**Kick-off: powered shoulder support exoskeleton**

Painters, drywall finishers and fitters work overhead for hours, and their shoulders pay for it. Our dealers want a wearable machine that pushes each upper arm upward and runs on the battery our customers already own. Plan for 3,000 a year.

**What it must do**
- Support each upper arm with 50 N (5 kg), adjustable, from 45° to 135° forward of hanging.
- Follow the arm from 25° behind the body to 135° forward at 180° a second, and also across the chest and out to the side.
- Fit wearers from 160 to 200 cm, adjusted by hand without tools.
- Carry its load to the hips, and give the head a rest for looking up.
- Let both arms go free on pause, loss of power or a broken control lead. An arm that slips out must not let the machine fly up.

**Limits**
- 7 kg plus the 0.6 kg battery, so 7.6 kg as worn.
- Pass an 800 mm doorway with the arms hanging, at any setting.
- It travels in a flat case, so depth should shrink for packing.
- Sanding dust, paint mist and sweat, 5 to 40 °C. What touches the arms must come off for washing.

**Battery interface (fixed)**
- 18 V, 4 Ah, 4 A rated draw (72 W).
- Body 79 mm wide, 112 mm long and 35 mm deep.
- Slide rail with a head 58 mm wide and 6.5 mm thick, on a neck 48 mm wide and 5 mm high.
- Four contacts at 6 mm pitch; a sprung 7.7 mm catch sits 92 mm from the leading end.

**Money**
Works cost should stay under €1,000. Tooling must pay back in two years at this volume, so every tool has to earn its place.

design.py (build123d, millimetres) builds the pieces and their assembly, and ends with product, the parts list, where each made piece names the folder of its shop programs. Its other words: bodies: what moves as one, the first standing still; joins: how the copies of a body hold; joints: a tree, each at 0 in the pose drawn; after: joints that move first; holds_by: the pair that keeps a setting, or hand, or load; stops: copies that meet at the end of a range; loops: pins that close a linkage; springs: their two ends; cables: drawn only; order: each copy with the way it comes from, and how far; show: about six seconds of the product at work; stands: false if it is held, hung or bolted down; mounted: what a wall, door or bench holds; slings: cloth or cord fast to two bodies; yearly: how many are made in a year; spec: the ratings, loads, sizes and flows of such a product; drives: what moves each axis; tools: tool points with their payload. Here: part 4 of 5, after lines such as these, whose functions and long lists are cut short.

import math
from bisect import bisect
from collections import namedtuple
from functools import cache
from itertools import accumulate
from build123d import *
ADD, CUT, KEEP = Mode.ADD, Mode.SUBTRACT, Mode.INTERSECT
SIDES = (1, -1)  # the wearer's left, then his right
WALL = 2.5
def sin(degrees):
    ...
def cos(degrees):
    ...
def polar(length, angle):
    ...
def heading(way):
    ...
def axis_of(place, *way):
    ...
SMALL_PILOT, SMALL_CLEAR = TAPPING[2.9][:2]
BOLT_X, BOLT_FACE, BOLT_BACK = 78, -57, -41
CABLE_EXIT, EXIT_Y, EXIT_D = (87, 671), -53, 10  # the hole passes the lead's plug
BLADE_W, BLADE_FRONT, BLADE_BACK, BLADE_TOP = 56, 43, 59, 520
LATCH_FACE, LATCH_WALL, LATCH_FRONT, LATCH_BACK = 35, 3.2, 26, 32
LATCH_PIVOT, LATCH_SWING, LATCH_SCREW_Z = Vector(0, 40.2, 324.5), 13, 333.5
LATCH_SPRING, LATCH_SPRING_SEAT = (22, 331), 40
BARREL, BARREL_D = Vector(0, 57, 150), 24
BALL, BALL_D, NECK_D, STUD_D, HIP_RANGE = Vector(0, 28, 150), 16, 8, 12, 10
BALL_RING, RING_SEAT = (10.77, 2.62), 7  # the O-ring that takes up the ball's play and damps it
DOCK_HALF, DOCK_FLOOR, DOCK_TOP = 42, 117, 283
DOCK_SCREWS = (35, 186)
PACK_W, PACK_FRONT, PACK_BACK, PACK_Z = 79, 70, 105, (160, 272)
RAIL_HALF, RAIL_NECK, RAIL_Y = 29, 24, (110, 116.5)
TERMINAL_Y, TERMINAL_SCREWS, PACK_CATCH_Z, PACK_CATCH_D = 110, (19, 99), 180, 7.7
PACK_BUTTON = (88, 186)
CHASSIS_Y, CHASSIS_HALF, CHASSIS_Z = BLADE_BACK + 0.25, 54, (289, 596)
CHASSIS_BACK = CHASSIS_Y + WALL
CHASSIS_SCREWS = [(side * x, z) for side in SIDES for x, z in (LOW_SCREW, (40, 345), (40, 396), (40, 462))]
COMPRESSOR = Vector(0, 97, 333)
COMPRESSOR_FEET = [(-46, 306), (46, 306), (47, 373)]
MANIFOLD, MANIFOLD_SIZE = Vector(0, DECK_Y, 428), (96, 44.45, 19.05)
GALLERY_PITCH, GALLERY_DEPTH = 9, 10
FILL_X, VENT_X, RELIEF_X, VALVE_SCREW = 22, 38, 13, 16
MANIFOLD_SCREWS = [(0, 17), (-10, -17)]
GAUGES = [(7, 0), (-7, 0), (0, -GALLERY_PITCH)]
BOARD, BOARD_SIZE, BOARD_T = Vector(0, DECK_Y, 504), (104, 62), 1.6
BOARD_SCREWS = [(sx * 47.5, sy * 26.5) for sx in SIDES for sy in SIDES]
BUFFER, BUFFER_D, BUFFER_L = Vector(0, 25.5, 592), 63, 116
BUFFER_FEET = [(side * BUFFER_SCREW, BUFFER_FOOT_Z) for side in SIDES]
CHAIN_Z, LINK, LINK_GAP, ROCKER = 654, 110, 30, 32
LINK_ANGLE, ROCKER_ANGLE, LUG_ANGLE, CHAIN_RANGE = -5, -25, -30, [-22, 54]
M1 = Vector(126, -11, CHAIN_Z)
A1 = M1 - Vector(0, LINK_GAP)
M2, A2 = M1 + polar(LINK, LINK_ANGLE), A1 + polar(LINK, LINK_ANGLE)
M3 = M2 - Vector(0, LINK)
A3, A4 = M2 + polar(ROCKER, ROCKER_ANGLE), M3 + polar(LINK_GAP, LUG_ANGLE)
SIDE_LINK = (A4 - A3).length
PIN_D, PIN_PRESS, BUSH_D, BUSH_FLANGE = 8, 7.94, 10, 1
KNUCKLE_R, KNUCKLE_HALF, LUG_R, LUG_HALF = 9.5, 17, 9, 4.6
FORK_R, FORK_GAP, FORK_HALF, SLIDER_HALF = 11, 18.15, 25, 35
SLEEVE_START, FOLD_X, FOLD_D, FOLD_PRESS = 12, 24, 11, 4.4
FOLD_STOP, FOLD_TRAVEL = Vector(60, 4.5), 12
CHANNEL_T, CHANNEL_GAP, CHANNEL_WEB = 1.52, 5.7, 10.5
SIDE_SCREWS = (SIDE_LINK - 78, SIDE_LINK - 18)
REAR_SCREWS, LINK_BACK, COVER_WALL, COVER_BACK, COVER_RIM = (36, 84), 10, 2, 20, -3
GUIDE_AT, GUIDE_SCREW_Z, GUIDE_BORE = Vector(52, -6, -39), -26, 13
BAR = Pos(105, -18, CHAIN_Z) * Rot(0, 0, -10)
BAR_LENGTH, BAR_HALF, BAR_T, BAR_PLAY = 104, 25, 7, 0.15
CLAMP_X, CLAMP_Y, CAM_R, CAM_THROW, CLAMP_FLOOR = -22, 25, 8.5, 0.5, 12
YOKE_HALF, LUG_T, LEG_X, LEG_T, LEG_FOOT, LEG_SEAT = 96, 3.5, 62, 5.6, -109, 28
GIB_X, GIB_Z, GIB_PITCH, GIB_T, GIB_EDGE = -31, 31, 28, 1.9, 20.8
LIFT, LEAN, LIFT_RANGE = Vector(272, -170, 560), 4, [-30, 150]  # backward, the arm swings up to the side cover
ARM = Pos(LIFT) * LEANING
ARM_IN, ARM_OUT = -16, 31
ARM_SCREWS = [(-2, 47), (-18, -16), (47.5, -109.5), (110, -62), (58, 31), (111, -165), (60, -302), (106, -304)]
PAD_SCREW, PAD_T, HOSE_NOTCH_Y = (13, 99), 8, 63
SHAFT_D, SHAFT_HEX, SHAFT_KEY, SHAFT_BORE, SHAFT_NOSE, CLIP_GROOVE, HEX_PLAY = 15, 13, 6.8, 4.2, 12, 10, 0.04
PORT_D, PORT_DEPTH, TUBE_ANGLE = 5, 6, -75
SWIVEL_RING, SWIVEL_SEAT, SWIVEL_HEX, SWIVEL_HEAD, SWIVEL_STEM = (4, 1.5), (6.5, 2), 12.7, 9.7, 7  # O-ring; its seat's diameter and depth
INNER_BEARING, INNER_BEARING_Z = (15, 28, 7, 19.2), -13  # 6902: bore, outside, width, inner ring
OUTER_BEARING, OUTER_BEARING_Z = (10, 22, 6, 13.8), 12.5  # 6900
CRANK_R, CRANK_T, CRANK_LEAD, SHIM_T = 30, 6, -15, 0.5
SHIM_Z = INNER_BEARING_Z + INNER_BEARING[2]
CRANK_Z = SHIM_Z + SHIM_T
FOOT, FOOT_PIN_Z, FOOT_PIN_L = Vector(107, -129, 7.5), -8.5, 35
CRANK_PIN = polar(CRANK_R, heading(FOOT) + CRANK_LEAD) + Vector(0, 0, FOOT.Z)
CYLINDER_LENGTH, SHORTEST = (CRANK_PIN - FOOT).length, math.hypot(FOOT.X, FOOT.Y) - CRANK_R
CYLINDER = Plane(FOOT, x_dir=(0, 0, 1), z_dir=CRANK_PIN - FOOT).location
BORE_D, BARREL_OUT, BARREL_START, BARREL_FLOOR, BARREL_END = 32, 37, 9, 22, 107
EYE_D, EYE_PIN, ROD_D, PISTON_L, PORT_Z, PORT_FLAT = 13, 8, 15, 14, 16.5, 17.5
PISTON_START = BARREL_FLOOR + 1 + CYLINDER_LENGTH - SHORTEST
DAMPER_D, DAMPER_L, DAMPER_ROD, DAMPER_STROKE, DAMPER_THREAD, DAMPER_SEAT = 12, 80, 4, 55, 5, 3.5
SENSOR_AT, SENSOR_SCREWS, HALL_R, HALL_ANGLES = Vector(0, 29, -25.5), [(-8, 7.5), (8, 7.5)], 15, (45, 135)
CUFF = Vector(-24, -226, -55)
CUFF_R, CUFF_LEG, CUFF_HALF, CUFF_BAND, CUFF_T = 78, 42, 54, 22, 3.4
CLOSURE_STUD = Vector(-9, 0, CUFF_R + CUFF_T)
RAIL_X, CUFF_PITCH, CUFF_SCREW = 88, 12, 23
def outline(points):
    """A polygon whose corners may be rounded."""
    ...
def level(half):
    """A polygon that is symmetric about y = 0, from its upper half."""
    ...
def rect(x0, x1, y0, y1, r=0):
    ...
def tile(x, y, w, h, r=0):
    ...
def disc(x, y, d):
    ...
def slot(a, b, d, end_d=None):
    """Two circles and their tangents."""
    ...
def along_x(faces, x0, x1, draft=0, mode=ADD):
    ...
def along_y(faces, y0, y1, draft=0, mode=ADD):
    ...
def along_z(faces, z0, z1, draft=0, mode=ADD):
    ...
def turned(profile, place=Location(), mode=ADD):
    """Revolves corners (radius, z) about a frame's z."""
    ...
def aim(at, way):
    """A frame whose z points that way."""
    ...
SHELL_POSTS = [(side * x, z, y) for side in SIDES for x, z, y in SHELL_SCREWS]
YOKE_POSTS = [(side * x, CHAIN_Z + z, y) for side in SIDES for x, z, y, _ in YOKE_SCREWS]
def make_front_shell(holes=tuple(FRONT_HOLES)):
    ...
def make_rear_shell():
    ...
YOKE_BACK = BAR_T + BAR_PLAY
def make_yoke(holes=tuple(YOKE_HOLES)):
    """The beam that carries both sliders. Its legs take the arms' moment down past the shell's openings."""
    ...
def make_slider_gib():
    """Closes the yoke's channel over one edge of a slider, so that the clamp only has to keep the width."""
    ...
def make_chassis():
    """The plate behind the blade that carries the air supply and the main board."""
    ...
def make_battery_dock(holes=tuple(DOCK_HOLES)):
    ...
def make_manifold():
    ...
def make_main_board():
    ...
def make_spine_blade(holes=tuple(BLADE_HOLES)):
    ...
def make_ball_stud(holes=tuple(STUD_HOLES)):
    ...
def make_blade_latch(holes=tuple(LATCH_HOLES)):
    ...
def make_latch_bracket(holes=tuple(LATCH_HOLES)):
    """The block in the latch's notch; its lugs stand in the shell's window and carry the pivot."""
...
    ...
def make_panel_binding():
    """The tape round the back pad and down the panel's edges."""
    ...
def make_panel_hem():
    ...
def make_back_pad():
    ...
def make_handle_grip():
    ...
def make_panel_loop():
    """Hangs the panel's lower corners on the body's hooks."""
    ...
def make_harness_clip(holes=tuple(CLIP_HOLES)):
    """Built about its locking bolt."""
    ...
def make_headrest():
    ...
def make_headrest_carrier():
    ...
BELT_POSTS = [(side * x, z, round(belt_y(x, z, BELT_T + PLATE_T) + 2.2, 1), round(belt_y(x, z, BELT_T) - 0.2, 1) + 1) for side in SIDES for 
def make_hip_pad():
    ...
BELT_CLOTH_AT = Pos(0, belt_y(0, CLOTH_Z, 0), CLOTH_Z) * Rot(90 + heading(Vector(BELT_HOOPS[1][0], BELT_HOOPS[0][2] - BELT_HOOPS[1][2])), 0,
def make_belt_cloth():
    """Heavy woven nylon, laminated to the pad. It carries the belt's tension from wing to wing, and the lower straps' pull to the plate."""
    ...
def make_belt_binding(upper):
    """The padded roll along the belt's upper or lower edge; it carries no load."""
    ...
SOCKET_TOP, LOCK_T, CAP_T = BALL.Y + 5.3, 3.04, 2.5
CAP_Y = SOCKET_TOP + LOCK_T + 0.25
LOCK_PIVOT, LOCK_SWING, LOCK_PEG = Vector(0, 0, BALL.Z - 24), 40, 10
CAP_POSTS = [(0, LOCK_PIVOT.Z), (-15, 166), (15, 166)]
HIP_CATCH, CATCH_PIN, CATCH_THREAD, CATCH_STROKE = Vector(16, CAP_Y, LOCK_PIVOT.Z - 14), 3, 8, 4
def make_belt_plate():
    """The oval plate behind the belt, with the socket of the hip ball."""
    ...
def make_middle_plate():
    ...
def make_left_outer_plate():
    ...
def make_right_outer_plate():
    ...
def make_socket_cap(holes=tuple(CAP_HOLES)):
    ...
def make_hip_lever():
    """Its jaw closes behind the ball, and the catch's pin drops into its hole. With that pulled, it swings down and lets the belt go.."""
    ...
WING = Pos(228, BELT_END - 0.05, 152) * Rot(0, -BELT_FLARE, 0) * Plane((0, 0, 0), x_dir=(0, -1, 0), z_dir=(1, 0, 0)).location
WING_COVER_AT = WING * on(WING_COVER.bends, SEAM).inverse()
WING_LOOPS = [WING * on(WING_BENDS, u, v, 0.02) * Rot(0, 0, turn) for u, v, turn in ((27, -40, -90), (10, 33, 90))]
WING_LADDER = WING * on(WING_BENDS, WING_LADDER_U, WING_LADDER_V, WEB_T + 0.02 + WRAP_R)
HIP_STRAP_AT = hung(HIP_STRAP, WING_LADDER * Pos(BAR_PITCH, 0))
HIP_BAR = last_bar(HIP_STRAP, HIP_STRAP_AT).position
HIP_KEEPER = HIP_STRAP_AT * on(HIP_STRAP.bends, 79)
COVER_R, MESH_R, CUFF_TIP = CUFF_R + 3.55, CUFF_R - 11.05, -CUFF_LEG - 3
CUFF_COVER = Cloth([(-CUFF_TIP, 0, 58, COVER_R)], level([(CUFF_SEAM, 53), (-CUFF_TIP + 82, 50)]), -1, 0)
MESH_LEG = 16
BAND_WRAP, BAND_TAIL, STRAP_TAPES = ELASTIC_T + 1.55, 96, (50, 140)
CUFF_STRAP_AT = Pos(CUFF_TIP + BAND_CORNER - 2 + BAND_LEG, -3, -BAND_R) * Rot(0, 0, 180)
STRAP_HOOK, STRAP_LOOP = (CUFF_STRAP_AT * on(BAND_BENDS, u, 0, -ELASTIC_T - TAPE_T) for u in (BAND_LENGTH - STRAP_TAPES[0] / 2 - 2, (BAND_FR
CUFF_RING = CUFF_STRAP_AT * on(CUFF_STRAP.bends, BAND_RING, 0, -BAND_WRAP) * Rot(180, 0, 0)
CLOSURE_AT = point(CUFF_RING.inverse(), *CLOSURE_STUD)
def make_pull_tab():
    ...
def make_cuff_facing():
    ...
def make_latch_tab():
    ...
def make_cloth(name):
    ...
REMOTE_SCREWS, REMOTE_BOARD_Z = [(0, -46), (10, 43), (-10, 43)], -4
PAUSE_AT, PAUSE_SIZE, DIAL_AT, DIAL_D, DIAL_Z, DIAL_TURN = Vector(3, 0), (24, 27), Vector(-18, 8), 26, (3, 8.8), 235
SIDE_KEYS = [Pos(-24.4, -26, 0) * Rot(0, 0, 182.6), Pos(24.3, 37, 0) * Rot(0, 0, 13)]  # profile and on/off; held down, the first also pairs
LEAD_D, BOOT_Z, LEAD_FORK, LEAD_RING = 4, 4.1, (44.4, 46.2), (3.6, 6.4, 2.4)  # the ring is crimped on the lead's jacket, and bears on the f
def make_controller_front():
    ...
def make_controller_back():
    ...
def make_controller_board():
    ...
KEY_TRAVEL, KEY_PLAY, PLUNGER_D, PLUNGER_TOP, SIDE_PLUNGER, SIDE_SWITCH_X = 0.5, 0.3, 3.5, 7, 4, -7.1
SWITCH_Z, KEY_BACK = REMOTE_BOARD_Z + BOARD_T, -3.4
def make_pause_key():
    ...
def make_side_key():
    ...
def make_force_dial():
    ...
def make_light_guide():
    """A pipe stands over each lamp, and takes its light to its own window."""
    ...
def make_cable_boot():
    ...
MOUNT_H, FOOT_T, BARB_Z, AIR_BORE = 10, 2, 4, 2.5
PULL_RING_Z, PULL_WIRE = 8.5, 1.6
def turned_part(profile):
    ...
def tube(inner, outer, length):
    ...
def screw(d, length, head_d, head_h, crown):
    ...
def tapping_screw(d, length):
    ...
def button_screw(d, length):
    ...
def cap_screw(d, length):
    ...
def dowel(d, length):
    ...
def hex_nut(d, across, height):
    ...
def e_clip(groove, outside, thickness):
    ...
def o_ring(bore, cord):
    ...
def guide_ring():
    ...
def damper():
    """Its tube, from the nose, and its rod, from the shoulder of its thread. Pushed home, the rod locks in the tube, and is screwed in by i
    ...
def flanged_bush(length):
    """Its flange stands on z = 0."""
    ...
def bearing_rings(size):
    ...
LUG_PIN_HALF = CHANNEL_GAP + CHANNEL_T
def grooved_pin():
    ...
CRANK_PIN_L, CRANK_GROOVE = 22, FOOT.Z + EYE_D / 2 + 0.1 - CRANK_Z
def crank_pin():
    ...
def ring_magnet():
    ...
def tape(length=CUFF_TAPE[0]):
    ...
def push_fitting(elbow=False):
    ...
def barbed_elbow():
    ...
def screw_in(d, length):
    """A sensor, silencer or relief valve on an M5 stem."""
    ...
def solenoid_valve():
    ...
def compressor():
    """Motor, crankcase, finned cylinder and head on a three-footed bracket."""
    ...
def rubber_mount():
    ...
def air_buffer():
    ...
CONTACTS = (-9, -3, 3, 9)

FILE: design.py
def battery():
    half = PACK_W / 2
    with BuildPart() as pack:
        along_y(rect(-half, half, *PACK_Z, 12), PACK_FRONT, PACK_BACK)
        fillet(pack.faces().sort_by(Axis.Y)[0].edges(), 5)
        along_y(rect(-RAIL_NECK, RAIL_NECK, PACK_Z[0] + 4, PACK_Z[1], 4), PACK_BACK, RAIL_Y[0])
        along_y(rect(-RAIL_HALF, RAIL_HALF, PACK_Z[0] + 8, PACK_Z[1], 2), *RAIL_Y)
        along_z([tile(x, TERMINAL_Y, 1, 6.4) for x in CONTACTS], PACK_Z[1] - 14, PACK_Z[1], mode=CUT)
        along_x(tile(*PACK_BUTTON, 16, 18, 3), half - 3, half, mode=CUT)
        along_x(tile(*PACK_BUTTON, 16, 18, 3), 3 - half, -half, mode=CUT)
        along_y(disc(0, PACK_CATCH_Z, PACK_CATCH_D), RAIL_Y[1] - 6, RAIL_Y[1], mode=CUT)
        with BuildPart(mode=CUT):  # the seams of its case, and the grips at its lower corners
            along_y(rect(-half - 1, half + 1, PACK_Z[0] - 1, PACK_BUTTON[1] - 9), PACK_BUTTON[0] - 0.4, PACK_BUTTON[0] + 0.4)
            along_y(tile(0, PACK_Z[0], 0.8, 4), PACK_FRONT + 5, PACK_BACK)
            along_z([tile(side * half, PACK_BUTTON[0] + up * 8, 24, 7, 3) for side in SIDES for up in SIDES], PACK_Z[0], PACK_Z[0] + 12)
            along_y(rect(0.8 - half, half - 0.8, PACK_Z[0] + 0.8, PACK_Z[1], 11.2), PACK_FRONT, PACK_BACK, mode=CUT)
        along_z([tile(x, PACK_BACK + 2.5, 3, 2.5, 0.5) for x in (-10, -5, 0, 10)], PACK_Z[0] + 4, PACK_Z[0] + 4.5, mode=CUT)  # the charge lights and their key
    return pack.part


def battery_catch():
    """Sprung out of the pack; the two side buttons draw it in."""
    with BuildPart() as catch:
        along_y(disc(0, 0, PACK_CATCH_D), RAIL_Y[1] - 2, DOCK_FLOOR + 3)
        along_x(outline([(RAIL_Y[1], 4), (DOCK_FLOOR + 3, 0), (DOCK_FLOOR + 3, 4)]), -5, 5, mode=CUT)
    return catch.part


@cache
def battery_button():
    with BuildPart() as button:
        along_x(tile(0, 0, 16, 18, 3), 0, 3.6)
    return button.part


def terminal_block():
    top = DOCK_TOP + WALL
    with BuildPart() as block:
        along_z(tile(0, TERMINAL_Y - 5, 48, 22, 3), top, top + 2.5)
        along_z(tile(0, TERMINAL_Y, 25.6, 7.6, 1), PACK_Z[1], top + 10)
        along_z([tile(x, TERMINAL_Y, 1, 6) for x in CONTACTS], PACK_Z[1] - 12, PACK_Z[1])
        along_z([disc(side * TERMINAL_SCREWS[0], TERMINAL_SCREWS[1], SMALL_CLEAR) for side in SIDES], top, top + 3, mode=CUT)
    return block.part


@cache
def locking_bolt():
    grip = BOLT_BACK - BOLT_FACE
    with BuildPart() as bolt:
        turned([(0, -grip - 5), (2.5, -grip - 5), (2.5, -grip), (4, -grip), (4, 0), (8.5, 0), (8.5, 2), (6, 2), (6, 5), (3.2, 5), (3.2, 11), (0, 11)])
        along_x(disc(0, PULL_RING_Z, PULL_WIRE + 0.05), -4, 4, mode=CUT)
    return bolt.part


@cache
def hip_catch():
    """An indexing plunger: its body, and its sprung pin with the knob."""
    r, top = CATCH_PIN / 2, CATCH_THREAD + 3
    room = [(r + 0.05, 3 + CATCH_STROKE), (2.2, 3 + CATCH_STROKE), (2.2, 2), (r + 0.05, 2)]
    return (turned_part([(r + 0.05, 0), (3, 0), (3, CATCH_THREAD), (5, CATCH_THREAD), (5, top), (r + 0.05, top), *room]),
            turned_part([(0, -3.2), (r, -3.2, 0.4), (r, 2), (2.1, 2), (2.1, 3), (r, 3), (r, top + 0.2), (4, top + 0.2), (4, top + 4), (6, top + 5), (6, top + 8, 1), (0, top + 8)]))


@cache
def pull_ring():
    with BuildPart() as ring:
        path = rect(-10, 10, -25, 0, 5).outer_wire()
        sweep(Plane(path @ 0, z_dir=path % 0) * disc(0, 0, PULL_WIRE), path)
    return ring.part


def bars(places, width):
    for x in places:
        along_y(disc(x, 0, BAR_D), -width / 2 - 1, width / 2 + 1)


@cache
def ladder_lock():
    half = HIP_WEB / 2 + 0.6
    with BuildPart() as lock:
        for side in SIDES:
            along_y(outline([(-6, -2.8, 2.5), (BAR_PITCH + 6, -2.8, 2.5), (BAR_PITCH + 4, 6, 3), (-4, 6, 3)]), side * half, side * (half + 3.5))
        bars((0, BAR_PITCH), 2 * half)
        along_y(tile(BAR_PITCH / 2, 3.5, 6.5, 4.6, 2), -half - 1, half + 1)
    return lock.part


@cache
def chest_slider():
    """Its jaws snap over the rail's bead, on which it can be pushed up and down."""
    half, bead = CHEST_WEB / 2 + 0.6, OVER + BEAD_H - SLIDER_H
    with BuildPart() as slider:
        along_z(rect(-9, 8, -half - 2, half + 2, 2), -1.5, 4)
        along_z([rect(6, SLIDER_REACH + 2.5, side * half, side * (half + 2), 0.8) for side in SIDES], -1.95, 2.5)
        along_y(disc(JAW_X, bead - 0.3, BEAD_D + 2), -half - 3, half + 3, mode=CUT)
        along_y(rect(JAW_X - 5.5, JAW_X + 5.5, bead - 3.2, 3, 1.5), -6, 6)
        along_y([disc(JAW_X, bead, BEAD_D - 0.2), tile(JAW_X, bead - 3, BEAD_D - 1.4, 4)], -7, 7, mode=CUT)
        bars([SLIDER_REACH], 2 * half)
    return slider.part


def guard(bar, half):
    """The bow in front of a buckle's bar."""
    along_z(outline([(0.64 * bar, half), (0.74 * bar, 0, 2 * half), (0.64 * bar, -half), (0.71 * bar, -half), (0.81 * bar, 0, 2 * half), (0.71 * bar, half)]), -1.5, 1.5)


def buckle_socket(bar, web):
    """The half of a side-release buckle that the prongs go into."""
    h, t = web / 2 + 5, web / 9 + 1.5
    with BuildPart() as socket:
        along_z(outline(level([(-0.5 * bar, 0.45 * h), (-0.62 * bar, h, 1), (-0.3 * bar, h, 1), (-0.16 * bar, 0.55 * h, 3), (0.16 * bar, 0.55 * h, 3), (0.3 * bar, h, 1),
                               (bar + 3, h - 1, 3)])), -t, t)
        along_z(outline(level([(0.3 * bar, 0.35 * h), (0.48 * bar, h - 4.4, 1.5), (bar + 4, h - 4.4)])), -t, t, mode=CUT)
        bars([bar], web + 1)
        guard(bar, h - 4)
        add(buckle_prongs(bar, web), mode=CUT)
    return socket.part


def buckle_prongs(bar, web):
    h, t = web / 2 + 4.4, web / 12 + 0.5
    with BuildPart() as prongs:
        along_z(outline(level([(-bar - 3, h, 3), (0.1 * bar, h, 8), (0.3 * bar, 0.6 * h)])), -t, t)
        along_z(outline(level([(-bar - 4, h - 3.8), (-0.68 * bar, h - 3.8, 1.5), (-0.56 * bar, 0.3 * h)])), -t, t, mode=CUT)
        along_z(rect(-0.4 * bar, bar, -0.55 * h, 0.55 * h), -t, t, mode=CUT)
        bars([-bar], web + 1)
        guard(-bar, h - 3)
    return prongs.part


def adjuster_prongs():
    """The chest buckle's prongs: the strap goes round the inner bar, and the end bar locks its tail."""
    bar, half, over = CHEST_BAR.X, CHEST_WEB / 2 + 0.6, WRAP_R + WEB_T + 0.1
    with BuildPart() as prongs:
        add(buckle_prongs(bar, CHEST_WEB))
        along_z(rect(-bar - 4, ADJUSTER - bar + 4, -half, half), -4, 4, mode=CUT)
        bars([ADJUSTER - bar], 2 * half)
        along_z(rect(-bar - 3, -bar + 1.5, -half - 3.6, half + 3.6, 2), over, over + 2.4)
        for side in SIDES:
            along_y(outline([(-bar - 1, 0), (ADJUSTER - bar + 3, 0), (ADJUSTER - bar + 3, 2.4), (-bar + 1.5, over + 2.3), (-bar - 1, over + 2.3)]), side * half, side * (half + 3.4))
    return prongs.part


@cache
def keeper(width=HIP_WEB, stack=WEB_T, half=6):
    with BuildPart() as loop:
        along_x((tile(0, 0, width + 2.1, stack + 2.1, 1.2) - tile(0, 0, width + 0.1, stack + 0.1)).face(), -half, half)
    return loop.part


@cache
def cuff_ring():
    with BuildPart() as ring:
        path = rect(0, 16, -25, 25, 4).outer_wire()
        sweep(Plane(path @ 0, z_dir=path % 0) * disc(0, 0, 3), path)
    return ring.part


STUD_FLANGE, STUD_HEIGHT = 1.2, 5


@cache
def closure_stud():
    """The closure's magnet draws it onto this stud, which takes the strap's pull."""
    return turned_part([(1.5, 0), (7.5, 0), (7.5, STUD_FLANGE), (4, STUD_FLANGE), (4, STUD_HEIGHT), (1.5, STUD_HEIGHT)])


@cache
def cuff_closure():
    with BuildPart() as closure:
        along_z(outline(level([(11, 14, 3), (30, 19, 6)])), CLOSURE_AT.Z + STUD_FLANGE, 4.5)
        along_z(slot((CLOSURE_AT.X, -CLOSURE_AT.Y), (CLOSURE_AT.X, CLOSURE_AT.Y), 8.1), CLOSURE_AT.Z, CLOSURE_AT.Z + STUD_HEIGHT + 0.2, mode=CUT)
        add(cuff_ring(), mode=CUT)
    return closure.part


@cache
def dial_pot():
    """The force dial's potentiometer: its case, and its shaft with a flat."""
    with BuildPart() as case:
        along_z((disc(0, 0, 10.3) - disc(0, 0, 4.1)).face(), REMOTE_BOARD_Z + BOARD_T, DIAL_Z[0] - 0.3)
    with BuildPart() as shaft:
        along_z(disc(0, 0, 4), REMOTE_BOARD_Z + BOARD_T + 0.3, DIAL_Z[0])
        along_z((disc(0, 0, 4) - rect(1, 3, -3, 3)).face(), *DIAL_Z)
    return case.part, shaft.part


@cache
def plunger(top):
    return turned_part([(0, 1.5), (PLUNGER_D / 2, 1.5), (PLUNGER_D / 2, top), (0, top)])


@cache
def switch_case(low=3):
    """A tactile switch about its plunger; low: how far it reaches toward -y."""
    with BuildPart() as case:
        along_z(rect(-3, 3, -low, 3), 0, 3.5)
        along_z(disc(0, 0, PLUNGER_D + 0.1), 1.5 - KEY_TRAVEL, 3.5, mode=CUT)
    return case.part


@cache
def bumper():
    return flat_piece(rect(-BUMPER_T, 0, -BUMPER_L / 2, BUMPER_L / 2, 0.5), BUMPER_H)


def grommet():
    r = EXIT_D / 2
    return turned_part([(2, -4), (r + 0.9, -3.6), (r, -3), (r, 0), (r + 1.3, 0.6), (r + 0.7, 2), (2, 2)])


def press_stud():
    """Its cap, and the sprung socket that reaches through the flap."""
    lip, ball = STUD_BALL - 1.2, STUD_BALL + 1.3
    return turned_part([(0, ball), (2.3, ball), (2.3, lip), (1.8, lip - 0.5), (2.3, lip - 1.2), (3.5, lip - 1.2), (3.5, STUD_H), (6.5, STUD_H), (6.5, STUD_H + 3, 2.4), (0, STUD_H + 3)])


def stud_post():
    return turned_part([(0, 0), (5, 0), (5, 1), (1.7, 1), (1.7, STUD_BALL - 1.6), (2.2, STUD_BALL - 1), (2.2, STUD_BALL + 1, 1), (0, STUD_BALL + 1)])


@cache
def clinch_nut():
    return turned_part([(2, -0.9), (CLINCH_D / 2, -0.9), (CLINCH_D / 2, 0), (3.95, 0), (3.95, 2), (2, 2)])


@cache
def threaded_insert():
    return turned_part([(2.5, -8), (3, -8), (3, 0), (2.5, 0)])


# Compression springs: wire, outside diameter, active coils, free and fitted length
Spring = namedtuple("Spring", "wire outer coils free fitted")
LATCH_COIL = Spring(0.5, 4.6, 7, 17, LATCH_SPRING_SEAT - LATCH_FRONT - 2)
FOLD_COIL = Spring(0.6, 7.6, 5, 17, FOLD_SEAT + TONGUE_Y - 2)
CUFF_COIL = Spring(0.6, 6, 4, 10.5, CUFF_FACE - CARRIAGE_T - CUFF_ROCKER.Z + 1.8)


def make_spring(coil):
    return tube(coil.outer - 2 * coil.wire, coil.outer, coil.fitted)


# ---------------------------------------------------------------- Places

X, Y, Z = Vector(1, 0, 0), Vector(0, 1, 0), Vector(0, 0, 1)


def across(v):
    return Vector(-v.X, v.Y, v.Z)


def right(place, flip=Y):
    """The mirror image of a frame of the left side, with one of its axes turned back."""
    x, z = (across(axis_of(place, *way)) * (-1 if way == flip else 1) for way in (X, Z))
    return Plane(across(place.position), x_dir=x, z_dir=z).location


def both(*places, flip=Y):
    return [*places, *(right(place, flip) for place in places)]


def facing(at, way):
    """A frame whose z points that way and whose x stays level."""
    way = Vector(*way)
    return Plane(Vector(*at), x_dir=Y if abs(way.X) > 0.9 else X, z_dir=way).location


def flanges(place, half):
    """The two bushes of a knuckle."""
    return [place * Pos(0, 0, half), place * Rot(180, 0, 0) * Pos(0, 0, half)]


MAIN, FRONT_LINK = (Pos(pivot) * Rot(0, 0, LINK_ANGLE) for pivot in (M1, A1))
FORK = Pos(M2) * Rot(0, 0, heading(M3 - M2))
SIDE = Pos(A3) * Rot(0, 0, heading(A4 - A3))
CLAMP = BAR * Pos(CLAMP_X, CLAMP_Y)
GIBS = [BAR * Plane((GIB_X, YOKE_BACK, up * GIB_Z), x_dir=X * -up, z_dir=Y).location for up in SIDES]
BARREL_AT = ARM * CYLINDER
PISTON_AT, ROD_AT = BARREL_AT * Pos(0, 0, PISTON_START), BARREL_AT * Pos(0, 0, CYLINDER_LENGTH)
ELBOW_AT = BARREL_AT * Plane((0, -PORT_FLAT, PORT_Z), x_dir=(sin(35), 0, cos(35)), z_dir=-Y).location
CUFF_AT = ARM * Pos(CUFF)
CUFF_BUTTON = CUFF_AT * Pos(CUFF_ROCKER)
CUFF_SPRING = CUFF_BUTTON * Pos(BUTTON_SPRING_X - 2, 0, -1.8)
FOLD_SPRING = FRONT_LINK * facing((FOLD_X, TONGUE_Y - 2, 0), -Y)
LATCH_SPRING_AT = facing((LATCH_SPRING[0], LATCH_SPRING_SEAT, LATCH_SPRING[1]), -Y)
VALVE_UNIT = Pos(MANIFOLD) * Rot(-90, 0, 0) * Rot(0, 0, 180)  # x to the wearer's right, y up, z rearward
VALVE_FACE = VALVE_UNIT * Pos(0, 0, MANIFOLD_SIZE[2])
VALVES = [VALVE_FACE * Pos(side * x, 0) for side in SIDES for x in (FILL_X, VENT_X)]
MAIN_BOARD = Pos(BOARD) * Rot(-90, 0, 0) * Rot(0, 0, 180)
SENSOR = ARM * Pos(SENSOR_AT) * Rot(0, 180, 0)
BOLT = facing((BOLT_X, BOLT_FACE, CHAIN_Z), -Y)
PAUSE_SWITCH = CONTROLLER * Pos(PAUSE_AT.X, PAUSE_AT.Y, SWITCH_Z)
SIDE_SWITCHES = [CONTROLLER * key * Pos(SIDE_SWITCH_X - 3.5, 0, SWITCH_Z + SIDE_PLUNGER) * Plane.YZ.location for key in SIDE_KEYS]
HIP_LEVER = facing((0, SOCKET_TOP + LOCK_T, LOCK_PIVOT.Z), -Y)
CHEST_BUCKLE, HIP_BUCKLE = (facing((0, bar.Y, bar.Z), -Y) for bar in (CHEST_BAR, HIP_BAR))
INNER_RINGS, OUTER_RINGS = bearing_rings(INNER_BEARING), bearing_rings(OUTER_BEARING)
SHAFT_INLET = ARM * Plane((0, 0, SHAFT_ENDS[0]), x_dir=polar(1, 75), z_dir=-Z).location
BUMPERS = [ARM * stop * Pos(0, 0, BUMPER_Z) for stop in CRANK_STOPS]
SHAFT_OUTLET = ARM * Pos(0, 0, SHAFT_ENDS[1] + 0.15) * Rot(0, 0, TUBE_ANGLE)
SWIVEL_FITTING = SHAFT_OUTLET * facing(SWIVEL_PORT, X)
COVER_AT = CUFF_AT * Pos(CUFF_TIP, -7, -COVER_R)
GLAND_AT = BARREL_AT * Pos(0, 0, BARREL_END)

CRANK_PIN_AT = ARM * Pos(CRANK_PIN.X, CRANK_PIN.Y, CRANK_Z)
TAPES = [CUFF_AT * facing((TAPE_X, 0, side * (CUFF_R + 0.05)), Z * -side) for side in SIDES]


def gallery_end(side, y):
    return VALVE_UNIT * facing((side * MANIFOLD_SIZE[0] / 2, y, MANIFOLD_SIZE[2] - GALLERY_DEPTH), (side, 0, 0))


INLET = gallery_end(1, -GALLERY_PITCH) * Rot(0, 0, 90)
OUTLETS = [gallery_end(side, 0) * Rot(0, 0, side * 50) for side in (-1, 1)]
RELIEFS = [VALVE_UNIT * facing((side * RELIEF_X, MANIFOLD_SIZE[1] / 2, MANIFOLD_SIZE[2] - GALLERY_DEPTH), Y) for side in SIDES]

if __name__ == "__main__":
    assembly = Compound(children=[
        Pos() * make_front_shell(),  # Front shell-1
        Pos() * make_rear_shell(),  # Rear shell-1
        *[facing((x, y - WALL, z), -Y) * tapping_screw(3.5, 13) for x, z, y in SHELL_POSTS],  # Shell screw
        Pos(0, 0, CHAIN_Z) * make_yoke(),  # Yoke-1
        *[facing((x, y + LUG_T, z), Y) * tapping_screw(3.5, 13) for x, z, y in YOKE_POSTS],  # Yoke screw
        *[p * make_slider_gib() for p in both(*GIBS, flip=X)],  # Slider gib
        *[p * button_screw(4, 8) for p in both(*(gib * Pos(end * GIB_PITCH / 2, 0, GIB_T) for gib in GIBS for end in SIDES))],  # Gib screw
        Pos() * make_chassis(),  # Chassis-1
        *[facing((x, CHASSIS_BACK, z), Y) * tapping_screw(3.5, 13) for x, z in CHASSIS_SCREWS],  # Chassis screw
        Pos() * make_battery_dock(),  # Battery dock-1
        *[facing((side * DOCK_SCREWS[0], DOCK_FLOOR + 0.68, DOCK_SCREWS[1]), -Y) * tapping_screw(3.5, 13) for side in SIDES],  # Dock screw
        Pos() * terminal_block(),  # Battery terminal-1
        *[Pos(side * TERMINAL_SCREWS[0], TERMINAL_SCREWS[1], DOCK_TOP + WALL + 2.5) * tapping_screw(2.9, 9.5) for side in SIDES],  # Terminal screw
        Pos() * battery(),  # Battery-1
        *[p * battery_button() for p in both(Pos(PACK_W / 2 - 3, *PACK_BUTTON))],  # Battery button
        Pos(0, 0, PACK_CATCH_Z) * battery_catch(),  # Battery catch-1
        Pos(COMPRESSOR) * compressor(),  # Compressor-1
        *[facing((x, CHASSIS_BACK, z), Y) * rubber_mount() for x, z in COMPRESSOR_FEET],  # Rubber mount
        *[facing((x, CHASSIS_Y, z), -Y) * hex_nut(4, 7, 5) for x, z in COMPRESSOR_FEET],  # Mount nut
        *[facing((x, CHASSIS_BACK + MOUNT_H + FOOT_T, z), Y) * button_screw(4, 6) for x, z in COMPRESSOR_FEET],  # Mount screw
        Pos(BUFFER) * air_buffer(),  # Air buffer-1
        *[facing((x, CHASSIS_BACK, z), Y) * button_screw(4, 8) for x, z in BUFFER_FEET],  # Buffer screw
        VALVE_UNIT * make_manifold(),  # Manifold-1
        *[VALVE_FACE * Pos(x, y) * tapping_screw(3.5, 30) for x, y in MANIFOLD_SCREWS],  # Manifold screw
        *[p * solenoid_valve() for p in VALVES[::2]],  # Fill valve
        *[p * solenoid_valve() for p in VALVES[1::2]],  # Vent valve
        *[p * Pos(0, up * VALVE_SCREW, 8) * cap_screw(3, 14) for p in VALVES for up in SIDES],  # Valve screw
        *[p * screw_in(9.5, 22) for p in (*(VALVE_FACE * Pos(x, y) for x, y in GAUGES[:2]), gallery_end(-1, -GALLERY_PITCH))],  # Pressure sensor
        *[p * screw_in(9.5, 18) for p in RELIEFS],  # Relief valve
        VALVE_FACE * Pos(*GAUGES[2]) * screw_in(9.5, 18),  # Tank relief valve-1
        *[gallery_end(side, GALLERY_PITCH) * screw_in(8, 8) for side in SIDES],  # Silencer
        *[p * push_fitting() for p in (INLET, *OUTLETS)],  # Manifold fitting
        MAIN_BOARD * make_main_board(),  # Main board-1
        *[MAIN_BOARD * Pos(x, y, BOARD_T) * tapping_screw(2.9, 9.5) for x, y in BOARD_SCREWS],  # Board screw
        Pos() * make_headrest(),  # Headrest-1
        Pos() * make_headrest_carrier(),  # Headrest carrier-1

        Pos() * make_spine_blade(),  # Spine blade-1
        facing(BALL, Y) * make_ball_stud(),  # Ball stud-1
        facing(BARREL - X * BLADE_W / 2, X) * dowel(6, BLADE_W),  # Stud pin-1
        Pos() * make_blade_latch(),  # Blade latch-1
        facing(LATCH_PIVOT - X * 16, X) * dowel(3, 32),  # Latch pin-1
        Pos() * make_latch_bracket(),  # Latch bracket-1
        facing((0, LATCH_FACE + LATCH_WALL, LATCH_SCREW_Z), Y) * tapping_screw(2.9, 9.5),  # Bracket screw-1
        *[p * make_spring(LATCH_COIL) for p in both(LATCH_SPRING_AT)],  # Latch spring
        facing((0, LATCH_FRONT, 299), -Y) * make_latch_tab(),  # Latch tab-1

        *[p * make_slider() for p in both(Pos(M1), flip=Z)],  # Slider
        *[p * make_clamp_lever() for p in both(CLAMP, flip=Z)],  # Clamp lever
        *[p * make_clamp_pin() for p in both(CLAMP, flip=Z)],  # Clamp pin
        *[p * make_clamp_pad() for p in both(BAR * facing((CLAMP_X, BAR_T, 0), Y))],  # Clamp pad
        *[p * screw(6, 45, 10.5, 3.3, 2.7) for p in both(CLAMP * facing((0, CLAMP_SEAT, 0), Y))],  # Clamp screw
        *[p * make_main_link() for p in both(MAIN, flip=Z)],  # Main link
        *[p * make_link_tongue() for p in both(FRONT_LINK, flip=Z)],  # Link tongue
        *[p * make_link_sleeve() for p in both(FRONT_LINK, flip=Z)],  # Link sleeve
        *[p * make_fold_button() for p in both(FRONT_LINK * facing((FOLD_X, 0, 0), -Y))],  # Fold button
        *[p * make_spring(FOLD_COIL) for p in both(FOLD_SPRING)],  # Fold spring
        *[p * dowel(3, 34) for p in both(FRONT_LINK * Pos(FOLD_STOP - Z * KNUCKLE_HALF))],  # Fold pin
        *[p * make_fork_link() for p in both(FORK, flip=Z)],  # Fork link
        *[p * make_side_link() for p in both(SIDE, flip=Z)],  # Side link
        *[p * flanged_bush(12) for p in both(*(f for pivot in (M1, M2, A1, A2, M3) for f in flanges(Pos(pivot), KNUCKLE_HALF)))],  # Long bush
        *[p * flanged_bush(4.5) for p in both(*(f for pivot in (A3, A4) for f in flanges(Pos(pivot), LUG_HALF)))],  # Short bush
        *[p * dowel(PIN_D, 2 * SLIDER_HALF) for p in both(*(Pos(pivot - Z * SLIDER_HALF) for pivot in (M1, A1)))],  # Slider pin
        *[p * dowel(PIN_D, 2 * FORK_HALF) for p in both(*(Pos(pivot - Z * FORK_HALF) for pivot in (M2, A2, M3)))],  # Fork pin
        *[p * grooved_pin() for p in both(Pos(A3), Pos(A4))],  # Lug pin
        *[p * e_clip(6, 12, 0.7) for p in both(*(SIDE * Pos(x, 0, -LUG_PIN_HALF - 0.77) * Rot(0, 0, -90) for x in (0, SIDE_LINK)))],  # Lug clip
        *[p * clinch_nut() for p in both(*(SIDE * facing((x, CHANNEL_WEB, 0), -Y) for x in SIDE_SCREWS))],  # Clinch nut
        SIDE * make_left_side_cover(),  # Left side cover-1
        right(SIDE) * make_right_side_cover(),  # Right side cover-1
        *[p * button_screw(4, 8) for p in both(*(SIDE * facing((x, SIDE_SEAT, 0), Y) for x in SIDE_SCREWS))],  # Side cover screw
        MAIN * make_left_rear_cover(),  # Left rear cover-1
        right(MAIN) * make_right_rear_cover(),  # Right rear cover-1
        *[p * tapping_screw(3.5, 13) for p in both(*(MAIN * facing((x, LINK_BACK + 2, 0), Y) for x in REAR_SCREWS))],  # Rear cover screw
        *[p * make_hose_guide() for p in both(MAIN * Pos(GUIDE_AT))],  # Hose guide
        *[p * tapping_screw(2.9, 13) for p in both(MAIN * facing((GUIDE_AT.X + 10, GUIDE_AT.Y - 1.4, GUIDE_SCREW_Z), -Y))],  # Guide screw
        Pos(LIFT) * make_left_shoulder_piece(),  # Left shoulder piece-1
        Pos(across(LIFT)) * make_right_shoulder_piece(),  # Right shoulder piece-1
        ARM * make_left_shoulder_pad(),  # Left shoulder plate-1
        right(ARM, Z) * make_right_shoulder_pad(),  # Right shoulder plate-1
        *[p * button_screw(3, 6) for p in both(ARM * facing((*PAD_SCREW, SHOULDER_IN - 2), -Z))],  # Plate screw

        ARM * make_left_inner_shell(),  # Left inner shell-1
        right(ARM, Z) * make_right_inner_shell(),  # Right inner shell-1
        ARM * make_left_outer_shell(),  # Left outer shell-1
        right(ARM, Z) * make_right_outer_shell(),  # Right outer shell-1
        *[p * tapping_screw(3.5, 9.5) for p in both(*(ARM * facing((x, y, ARM_JOINT - WALL), -Z) for x, y in ARM_SCREWS))],  # Arm screw
        *[p * make_lift_shaft() for p in both(ARM)],  # Lift shaft
        *[p * hex_nut(SHAFT_NOSE, 18, NUT_T) for p in both(ARM * Pos(0, 0, SHAFT_ENDS[0]))],  # Shaft nut
        *[p * e_clip(CLIP_GROOVE, 20, CLIP_T) for p in both(ARM * Pos(0, 0, CRANK_TOP + 0.02) * Rot(0, 0, -90))],  # Shaft clip
        *[p * tube(SHAFT_D + 0.05, COLLAR_D, SHIM_T) for p in both(ARM * Pos(0, 0, SHIM_Z))],  # Crank shim
        *[p * bumper() for p in both(*BUMPERS)],  # Bumper
        *[p * INNER_RINGS[0] for p in both(ARM * Pos(0, 0, INNER_BEARING_Z))],  # Large bearing inner
        *[p * INNER_RINGS[1] for p in both(ARM * Pos(0, 0, INNER_BEARING_Z))],  # Large bearing outer
        *[p * OUTER_RINGS[0] for p in both(ARM * Pos(0, 0, OUTER_BEARING_Z))],  # Small bearing inner
        *[p * OUTER_RINGS[1] for p in both(ARM * Pos(0, 0, OUTER_BEARING_Z))],  # Small bearing outer
        *[p * Pos(0, 0, -CRANK_T / 2) * make_crank() for p in both(ARM * Pos(0, 0, CRANK_Z + CRANK_T / 2), flip=Z)],  # Crank
        *[p * crank_pin() for p in both(CRANK_PIN_AT)],  # Crank pin
        *[p * e_clip(6, 12, 0.7) for p in both(CRANK_PIN_AT * Pos(0, 0, CRANK_GROOVE + 0.02) * Rot(0, 0, 180))],  # Crank clip
        *[p * ring_magnet() for p in both(ARM * Pos(0, 0, ARM_IN))],  # Ring magnet
        *[p * barbed_elbow() for p in both(SHAFT_INLET)],  # Shaft elbow
        *[p * o_ring((SWIVEL_RING[0] + SWIVEL_SEAT[0]) / 2 - SWIVEL_RING[1], SWIVEL_RING[1]) for p in both(ARM * Pos(0, 0, SWIVEL_FLOOR + SWIVEL_SEAT[1] / 2))],  # Swivel seal
        *[p * make_rotary_stem() for p in both(SHAFT_OUTLET)],  # Rotary stem
        *[p * push_fitting() for p in both(SWIVEL_FITTING)],  # Swivel fitting
        *[p * make_sensor_board() for p in both(SENSOR, flip=X)],  # Sensor board
        *[p * tapping_screw(2.2, 6.5) for p in both(*(SENSOR * Pos(x, y, BOARD_T) for x, y in SENSOR_SCREWS))],  # Sensor screw
        *[p * make_cylinder_barrel() for p in both(BARREL_AT, flip=X)],  # Cylinder barrel
        *[p * make_cylinder_gland() for p in both(GLAND_AT, flip=X)],  # Cylinder gland
        *[p * Pos(BREATHER_X, 0, WALL) * screw_in(8, 8) for p in both(GLAND_AT, flip=X)],  # Breather
        *[p * o_ring((ROD_D + ROD_GROOVE[0]) / 2 - GLAND_CORD, GLAND_CORD) for p in both(GLAND_AT * Pos(0, 0, sum(ROD_GROOVE[1:]) / 2))],  # Rod seal
        *[p * o_ring((BORE_D + GLAND_GROOVE[0]) / 2 - GLAND_CORD, GLAND_CORD) for p in both(GLAND_AT * Pos(0, 0, sum(GLAND_GROOVE[1:]) / 2))],  # Gland seal
        *[p * tapping_screw(2.9, 9.5) for p in both(*(BARREL_AT * aim(at, way) for at, way in GLAND_SCREWS))],  # Gland screw
        *[p * damper()[0] for p in both(PISTON_AT * Pos(0, 0, DAMPER_SEAT))],  # Damper tube
        *[p * damper()[1] for p in both(BARREL_AT * Pos(0, 0, WELL_FLOOR))],  # Damper rod
        *[p * push_fitting(True) for p in both(ELBOW_AT)],  # Cylinder elbow
        *[p * make_piston() for p in both(PISTON_AT)],  # Piston
        *[p * o_ring((SEAL_GROOVE[0] + BORE_D) / 2 - SEAL_CORD, SEAL_CORD) for p in both(PISTON_AT * Pos(0, 0, sum(SEAL_GROOVE[1:]) / 2))],  # Piston seal
        *[p * guide_ring() for p in both(PISTON_AT * Pos(0, 0, GUIDE_GROOVE[1] + 0.1))],  # Guide ring
        *[p * make_piston_rod() for p in both(ROD_AT)],  # Piston rod
        *[p * tube(EYE_PIN + 0.06, EYE_PIN + 2, 10) for p in both(*(eye * facing((-5, 0, 0), X) for eye in (BARREL_AT, ROD_AT)))],  # Eye bush
        *[p * dowel(EYE_PIN, FOOT_PIN_L) for p in both(ARM * Pos(FOOT.X, FOOT.Y, FOOT_PIN_Z))],  # Foot pin

        *[p * make_cuff_shell() for p in both(CUFF_AT)],  # Cuff shell
        *[p * make_cuff_nut() for p in both(ARM * Pos(RAIL_X, CUFF.Y, CUFF_NUT_Z))],  # Cuff nut
        *[p * tapping_screw(3.5, 13) for p in both(*(CUFF_AT * facing((CUFF_RAIL, up * CUFF_SCREW, CUFF_FACE - CARRIAGE_T), -Z) for up in SIDES))],  # Cuff screw
        *[p * make_cuff_button() for p in both(CUFF_BUTTON)],  # Cuff button
        *[p * dowel(3, 32) for p in both(CUFF_BUTTON * facing((0, -16, 0), Y))],  # Button pin
        *[p * make_spring(CUFF_COIL) for p in both(CUFF_SPRING)],  # Button spring
        CUFF_AT * make_left_cuff_pad(),  # Left cuff pad-1
        right(CUFF_AT, Z) * make_right_cuff_pad(),  # Right cuff pad-1
        *[p * tape() for p in both(*TAPES)],  # Hook tape
        *[p * Pos(0, 0, TAPE_T) * tape() for p in both(*TAPES)],  # Loop tape
        *[p * make_cloth("Cuff cover") for p in both(COVER_AT)],  # Cuff cover
        *[p * make_cuff_facing() for p in both(COVER_AT * Pos(0, 0, CUFF_COVER.low))],  # Cuff facing
        *[p * make_cloth("Cuff mesh") for p in both(CUFF_AT * Pos(-MESH_LEG, 0, -MESH_R))],  # Cuff mesh
        *[p * make_cloth("Cuff strap") for p in both(CUFF_AT * CUFF_STRAP_AT)],  # Cuff strap
        *[p * tape(STRAP_TAPES[0]) for p in both(CUFF_AT * STRAP_HOOK)],  # Strap hook tape
        *[p * tape(STRAP_TAPES[1]) for p in both(CUFF_AT * STRAP_LOOP)],  # Strap loop tape
        *[p * cuff_ring() for p in both(CUFF_AT * CUFF_RING)],  # Cuff ring
        *[p * closure_stud() for p in both(CUFF_AT * Pos(CLOSURE_STUD))],  # Closure stud
        *[p * button_screw(3, 8) for p in both(CUFF_AT * facing(CLOSURE_STUD - Z * (CUFF_T - 0.05), -Z))],  # Stud screw
        *[p * cuff_closure() for p in both(CUFF_AT * CUFF_RING)],  # Cuff closure
        *[p * make_pull_tab() for p in both(CUFF_AT * CUFF_RING * Pos(16, 0, 4.5))],  # Pull tab

        PANEL * Pos(0, 0, -PANEL_T) * make_back_panel(),  # Back panel-1
        PANEL * make_back_pad(),  # Back pad-1
        PANEL * make_panel_binding(),  # Panel binding-1
        PANEL * make_panel_hem(),  # Panel hem-1
        *[p * make_panel_loop() for p in both(LOOP_AT, flip=Y)],  # Panel loop
        HANDLE_AT * make_cloth("Handle"),  # Handle-1
        HANDLE_AT * on(HANDLE.bends, 0, 0, HANDLE.high) * make_handle_grip(),  # Handle grip-1
        *[p * locking_bolt() for p in both(BOLT)],  # Locking bolt

        *[p * pull_ring() for p in both(BOLT * Pos(0, 0, PULL_RING_Z), flip=X)],  # Pull ring
        *[p * make_harness_clip() for p in both(Pos(BOLT_X, BOLT_BACK + 0.3, CHAIN_Z), flip=X)],  # Harness clip
        STRAP * make_cloth("Left shoulder pad"),  # Left shoulder pad-1
        right(STRAP) * make_cloth("Right shoulder pad"),  # Right shoulder pad-1
        STRAP * make_cloth("Left strap cover"),  # Left strap cover-1
        right(STRAP) * make_cloth("Right strap cover"),  # Right strap cover-1
        STRAP * make_cloth("Left pad binding"),  # Left pad binding-1
        right(STRAP) * make_cloth("Right pad binding"),  # Right pad binding-1
        STRAP * make_cloth("Left neck trim"),  # Left neck trim-1
        right(STRAP) * make_cloth("Right neck trim"),  # Right neck trim-1
        STRAP * piping(1),  # Left piping-1
        right(STRAP) * piping(-1),  # Right piping-1
        STRAP * make_cloth("Left lifter"),  # Left lifter-1
        right(STRAP) * make_cloth("Right lifter"),  # Right lifter-1
        STRAP * make_cloth("Left lifter keeper"),  # Left lifter keeper-1
        right(STRAP) * make_cloth("Right lifter keeper"),  # Right lifter keeper-1
        HANGER_AT * make_cloth("Left hanger"),  # Left hanger-1
        right(HANGER_AT) * make_cloth("Right hanger"),  # Right hanger-1
        CHEST_STRAP_AT * make_cloth("Left chest strap"),  # Left chest strap-1
        right(CHEST_STRAP_AT) * make_cloth("Right chest strap"),  # Right chest strap-1
        END_WEB_AT * make_cloth("Left end webbing"),  # Left end webbing-1
        right(END_WEB_AT) * make_cloth("Right end webbing"),  # Right end webbing-1
        LOWER_STRAP_AT * make_cloth("Left lower strap"),  # Left lower strap-1
        right(LOWER_STRAP_AT) * make_cloth("Right lower strap"),  # Right lower strap-1
        WING * make_cloth("Left belt wing"),  # Left belt wing-1
        right(WING) * make_cloth("Right belt wing"),  # Right belt wing-1
        WING_COVER_AT * make_cloth("Left wing cover"),  # Left wing cover-1
        right(WING_COVER_AT) * make_cloth("Right wing cover"),  # Right wing cover-1
        WING * make_cloth("Left wing sleeve"),  # Left wing sleeve-1
        right(WING) * make_cloth("Right wing sleeve"),  # Right wing sleeve-1
        WING * make_cloth("Left wing anchor"),  # Left wing anchor-1
        right(WING) * make_cloth("Right wing anchor"),  # Right wing anchor-1
        HIP_STRAP_AT * make_cloth("Left hip strap"),  # Left hip strap-1
        right(HIP_STRAP_AT) * make_cloth("Right hip strap"),  # Right hip strap-1
        right(STRAP) * make_cloth("Lifter pocket"),  # Lifter pocket-1
        STRAP * SLEEVE_AT * make_cable_sleeve(),  # Cable sleeve-1
        *[p * make_cloth("Controller band") for p in CONTROLLER_BANDS],  # Controller band
        CONTROLLER_LOOP_AT * make_cloth("Controller loop"),  # Controller loop-1
        STUD * press_stud(),  # Press stud-1
        STUD * stud_post(),  # Stud post-1
        *[p * chest_slider() for p in both(CHEST_SLIDER)],  # Chest slider
        CHEST_BUCKLE * buckle_socket(CHEST_BAR.X, CHEST_WEB),  # Chest buckle socket-1
        CHEST_BUCKLE * adjuster_prongs(),  # Chest buckle prongs-1
        right(CHEST_KEEPER) * keeper(CHEST_WEB + 0.6, 2 * (WRAP_R + WEB_T), 3),  # Chest keeper-1
        *[p * ladder_lock() for p in (*both(STRAP_LADDER), *both(WING_LADDER))],  # Ladder lock
        *[p * keeper() for p in (STRAP_KEEPERS[0], right(STRAP_KEEPERS[1]), *both(HIP_KEEPER))],  # Keeper

        Pos() * make_hip_pad(),  # Hip pad-1
        BELT_CLOTH_AT * make_belt_cloth(),  # Belt cloth-1
        Pos() * make_belt_binding(True),  # Upper belt binding-1
        Pos() * make_belt_binding(False),  # Lower belt binding-1
        *[p * make_cloth("Tool loop") for p in both(*WING_LOOPS)],  # Tool loop
        HIP_BUCKLE * buckle_socket(HIP_BAR.X, HIP_WEB),  # Hip buckle socket-1
        HIP_BUCKLE * buckle_prongs(HIP_BAR.X, HIP_WEB),  # Hip buckle prongs-1
        Pos() * make_belt_plate(),  # Belt plate-1
        Pos() * make_middle_plate(),  # Middle plate-1
        Pos() * make_left_outer_plate(),  # Left outer plate-1
        Pos() * make_right_outer_plate(),  # Right outer plate-1
        *[facing((x, y, z), -Y) * threaded_insert() for x, z, seat, y in BELT_POSTS],  # Belt insert
        *[facing((x, seat, z), -Y) * button_screw(5, 8) for x, z, seat, y in BELT_POSTS],  # Belt screw
        facing(BALL - Y * (RING_SEAT - BALL_RING[1] / 2), Y) * o_ring(*BALL_RING),  # Ball ring-1
        HIP_LEVER * make_hip_lever(),  # Hip lever-1
        HIP_LEVER * Pos(0, 0, -0.55) * tube(6.4, 12, 0.5),  # Wave washer-1
        Pos() * make_socket_cap(),  # Socket cap-1
        *[facing((x, CAP_Y + 1.5, z), Y) * tapping_screw(2.9, 9.5) for x, z in CAP_POSTS],  # Cap screw
        facing(HIP_CATCH, Y) * hip_catch()[0],  # Catch body-1
        facing(HIP_CATCH, Y) * hip_catch()[1],  # Catch pin-1

        CONTROLLER * make_controller_front(),  # Controller front-1
        CONTROLLER * make_controller_back(),  # Controller back-1
        CONTROLLER * Pos(0, 0, REMOTE_BOARD_Z) * make_controller_board(),  # Controller board-1
        *[CONTROLLER * facing((x, y, REMOTE_BOARD_Z - 2), -Z) * tapping_screw(2.2, 9.5) for x, y in REMOTE_SCREWS],  # Controller screw
        PAUSE_SWITCH * switch_case(),  # Pause switch-1
        PAUSE_SWITCH * plunger(PLUNGER_TOP),  # Pause plunger-1
        *[p * switch_case(SIDE_PLUNGER) for p in SIDE_SWITCHES],  # Side switch
        *[p * plunger(6.75) for p in SIDE_SWITCHES],  # Side plunger
        facing((CABLE_EXIT[0], EXIT_Y, CABLE_EXIT[1]), -Y) * grommet(),  # Grommet-1
        CONTROLLER * Pos(PAUSE_AT) * make_pause_key(),  # Pause key-1
        *[CONTROLLER * p * Pos(0.15 - KEY_PLAY, 0) * make_side_key() for p in SIDE_KEYS],  # Side key
        CONTROLLER * Pos(DIAL_AT) * make_force_dial(),  # Force dial-1
        CONTROLLER * Pos(DIAL_AT) * dial_pot()[0],  # Dial potentiometer-1
        CONTROLLER * Pos(DIAL_AT) * dial_pot()[1],  # Dial shaft-1
        CONTROLLER * make_light_guide(),  # Light guide-1
        CONTROLLER * make_cable_boot(),  # Cable boot-1
        CONTROLLER * facing((0, LEAD_FORK[0], BOOT_Z), -Y) * tube(*LEAD_RING),  # Lead ring-1
    ])


# ---------------------------------------------------------------- Product

HANDS = ("left", "right")
SLATE, PALE, GREEN, BLACK = "#2d3644 plastic", "#e6e6e3 plastic", "#62b22c plastic", "#1e2024 plastic"
NAVY, CHARCOAL, GREY, LIME = "#243b61 fabric", "#2a2a2b fabric", "#57585b fabric", "#62b22c fabric"


def handed(*names):
    return [f"{hand.title()} {name}" for name in names for hand in HANDS]


def made(material, finish, *names):
    return {name: {"folder": name.lower().replace(" ", "_"), "material": material, "finish": finish} for name in names}


def standard(size, *names):
    return {name: {"bought": size} for name in names}


def unit(what, finish, material, grams, *threads):
    return {"bought": what, "finish": finish, "material": material, "grams": grams, **({"threads": list(threads)} if threads else {})}


def thread(male, d, pitch, z0, z1):
    return {"male": male, "d": d, "pitch": pitch, "from": [0, 0, z0], "to": [0, 0, z1]}


M5_STEM = thread(True, 5, 0.8, 0, -4)
BATTERY, CLOSURE = "slide-on lithium-ion battery pack 18 V 4 Ah with protection and thermistor", "strap closure 45 mm with ring and neodymium magnet"
PLUNGER, INDEX_PIN = "spring locking bolt M8 with pull ring", "spring indexing plunger M6 with 3 mm pin and knob"
DAMPER = "hydraulic damper 12 x 80, 55 stroke, with flow-limiting valve: in extension 20 N at 0.1 m/s and 700 N at 0.14 m/s, free return"
CHEST_CLASP = "side-release buckle 25 mm with length adjuster"
POTENTIOMETER = "10 mm potentiometer 10k with six detents and a 4 mm shaft, PT-10 pattern"
HOOK_AND_LOOP, TACT, SIDE_TACT = "hook-and-loop tape 38 mm", "tactile switch 6 x 6 x 7, 2.6 N", "right-angle tactile switch 6 x 6, PTS645V 5.85 pattern, 2.6 N"
PIECES = {
    **made("PA6-GF30", SLATE, "Front shell", "Rear shell", "Battery dock", "Latch bracket", "Cuff shell", "Belt plate", "Middle plate", "Socket cap",
           *handed("inner shell", "outer shell", "outer plate")),
    **made("PA6-GF30", BLACK, "Chassis", "Cuff nut", "Clamp pad", "Harness clip"),
    **made("PA6-GF30", PALE, "Spine blade", "Main link", "Link sleeve", "Fold button", "Hose guide"),
    **made("PA6-GF30", GREEN, "Blade latch", "Clamp lever", "Cuff button"),
    **made("PC-ABS", SLATE, "Headrest carrier", "Controller front", "Controller back", *handed("side cover", "rear cover", "shoulder plate")),
    **made("PC-ABS", GREEN, "Pause key", "Side key", "Force dial"),
    **made("PC", "#c9ced6 plastic", "Light guide"),
    **made("acetal (POM)", BLACK, "Cylinder gland"),
    **made("TPE", "black rubber", "Cable boot"),
    **made("brass C360", "brass", "Rotary stem"),
    **made("aluminium A380", "aluminium", "Yoke"),
    **made("aluminium A380", "#e6e6e3 paint", "Slider", "Link tongue", "Fork link", *handed("shoulder piece")),
    **made("aluminium 6061-T6", "aluminium", "Manifold", "Cylinder barrel", "Piston"),
    **made("aluminium 7075-T6", "aluminium", "Piston rod"),
    **made("stainless steel 303", "stainless steel", "Lift shaft", "Ball stud", "Clamp pin"),
    **made("stainless steel 304", "stainless steel", "Side link", "Crank", "Hip lever", "Slider gib", "Latch spring", "Fold spring", "Button spring"),
    **made("FR4", "green", "Main board", "Controller board", "Sensor board"),
    **made("foam", "#55575a rubber", "Headrest"),
    **made("foam", NAVY, "Back pad", "Hip pad", "Cable sleeve", *handed("belt wing", "cuff pad")),
    **made("foam", CHARCOAL, "Handle grip", "Upper belt binding", "Lower belt binding", *handed("shoulder pad")),
    **made("fabric", NAVY, "Belt cloth", "Lifter pocket", *handed("strap cover", "wing cover")),
    **made("fabric", GREY, "Cuff cover", "Cuff facing", *handed("neck trim")),
    **made("fabric", "#3b3c3e fabric", "Cuff mesh", *handed("wing sleeve")),
    **made("fabric", LIME, "Latch tab", "Pull tab", *handed("lifter keeper")),
    **made("fabric", CHARCOAL, "Back panel", "Panel binding", "Panel hem", "Panel loop", "Handle", "Controller band", "Controller loop", "Tool loop", "Cuff strap",
           *handed("pad binding", "lifter", "hanger", "chest strap", "end webbing", "lower strap", "wing anchor", "hip strap")),
    **standard("TAPPING 3.5x13", "Shell screw", "Yoke screw", "Chassis screw", "Dock screw", "Rear cover screw", "Cuff screw"),
    **standard("TAPPING 3.5x9.5", "Arm screw"), **standard("TAPPING 3.5x30", "Manifold screw"),
    **standard("TAPPING 2.9x9.5", "Terminal screw", "Board screw", "Cap screw", "Bracket screw", "Gland screw"), **standard("TAPPING 2.9x13", "Guide screw"),
    **standard("TAPPING 2.2x6.5", "Sensor screw"), **standard("TAPPING 2.2x9.5", "Controller screw"),
    **standard("ISO7380 M3x6", "Plate screw"), **standard("ISO7380 M3x8", "Stud screw"),
    **standard("ISO7380 M4x6", "Mount screw"), **standard("ISO7380 M4x8", "Side cover screw", "Buffer screw", "Gib screw"), **standard("ISO7380 M5x8", "Belt screw"),
    **standard("ISO4762 M3x14", "Valve screw"), **standard("ISO7380 M6x45", "Clamp screw"), **standard("ISO10511 M4", "Mount nut"), **standard("ISO4035 M12x1", "Shaft nut"),
    **standard("CLINCH M4", "Clinch nut"), **standard("INSERT M5x8", "Belt insert"),
    **standard("DIN6799 6", "Lug clip", "Crank clip"), **standard("DIN6799 10", "Shaft clip"), **standard("ORING 27x2.5", "Piston seal"), **standard("ORING 10.77x2.62", "Ball ring"),
    **standard("ORING 4x1.5", "Swivel seal"), **standard("ORING 15x1.5", "Rod seal"), **standard("ORING 29x1.5", "Gland seal"),
    **standard("ISO2338 8x35", "Foot pin"), **standard("ISO2338 3x32", "Latch pin"),
    # The knurl at the head end bites into the polyamide, or into the aluminium of slider and fork link; it is drawn plain
    **{name: unit(f"end-knurled pin {d} x {length}", "stainless steel", "stainless steel 304", round(0.0062 * d * d * length, 1))
       for name, d, length in (("Slider pin", PIN_D, 2 * SLIDER_HALF), ("Fork pin", PIN_D, 2 * FORK_HALF), ("Stud pin", 6, BLADE_W), ("Button pin", 3, 32), ("Fold pin", 3, 34))},
    **standard("BEARING 6902", "Large bearing inner", "Large bearing outer"), **standard("BEARING 6900", "Small bearing inner", "Small bearing outer"),
    "Long bush": unit("flanged polymer bush 8 x 10 x 13", "#d8d2bd plastic", "acetal (POM)", 0.7),
    "Short bush": unit("flanged polymer bush 8 x 10 x 5.5", "#d8d2bd plastic", "acetal (POM)", 0.3),
    "Eye bush": unit("polymer sleeve bush 8 x 10 x 10", "#d8d2bd plastic", "acetal (POM)", 0.3),
    "Lug pin": unit("clevis pin with groove 8 x 17", "stainless steel", "stainless steel 304", 9),
    "Crank pin": unit("hardened pin 8 m6 x 22 with a clip groove", "steel", "bearing steel 100Cr6", 8),
    "Bumper": unit("polyurethane buffer pad 14 x 8 x 5, 95 Shore A", "black rubber", "TPU", 0.7),
    "Damper tube": unit(DAMPER, "stainless steel", "stainless steel 304", 30),
    "Damper rod": unit(DAMPER, "chrome", "steel", 9, thread(True, DAMPER_ROD, 0.7, 0, -DAMPER_THREAD)),
    "Hook tape": unit(HOOK_AND_LOOP, CHARCOAL, "fabric", 0.3), "Loop tape": unit(HOOK_AND_LOOP, CHARCOAL, "fabric", 0.3),
    "Strap hook tape": unit("sew-on hook tape 38 mm", CHARCOAL, "fabric", 0.7), "Strap loop tape": unit("sew-on stretch loop tape 38 mm", CHARCOAL, "fabric", 1.8),
    "Crank shim": unit("shim ring 15 x 19 x 0.5", "stainless steel", "stainless steel 304", 0.4),
    "Guide ring": unit("split piston guide band 32 x 4 x 1.5", "#6b4a2b plastic", "PTFE", 1.2),
    "Wave washer": unit("wave spring washer 6.4 x 12 x 0.15, 1.1 high, 20 N at 0.5", "stainless steel", "stainless spring steel 301", 0.1),
    "Ring magnet": unit("diametric ring magnet 24 x 20 x 2.5 with a flat", "nickel", "steel", 2),
    "Battery": unit(BATTERY, BLACK, "ABS", 600), "Battery button": unit(BATTERY, GREEN, "ABS", 2), "Battery catch": unit(BATTERY, GREEN, "ABS", 1),
    "Battery terminal": unit("four-blade terminal block for 18 V slide packs", BLACK, "PA6", 14),
    "Compressor": unit("piston compressor 18 V 60 W 10 bar with motor, intake filter, check valve and thermistor", "aluminium", "aluminium", 560),
    "Rubber mount": unit("rubber buffer 10 x 10 M4", "black rubber", "rubber", 4, thread(True, 4, 0.7, 0, -8), thread(False, 4, 0.7, MOUNT_H, MOUNT_H - 5)),
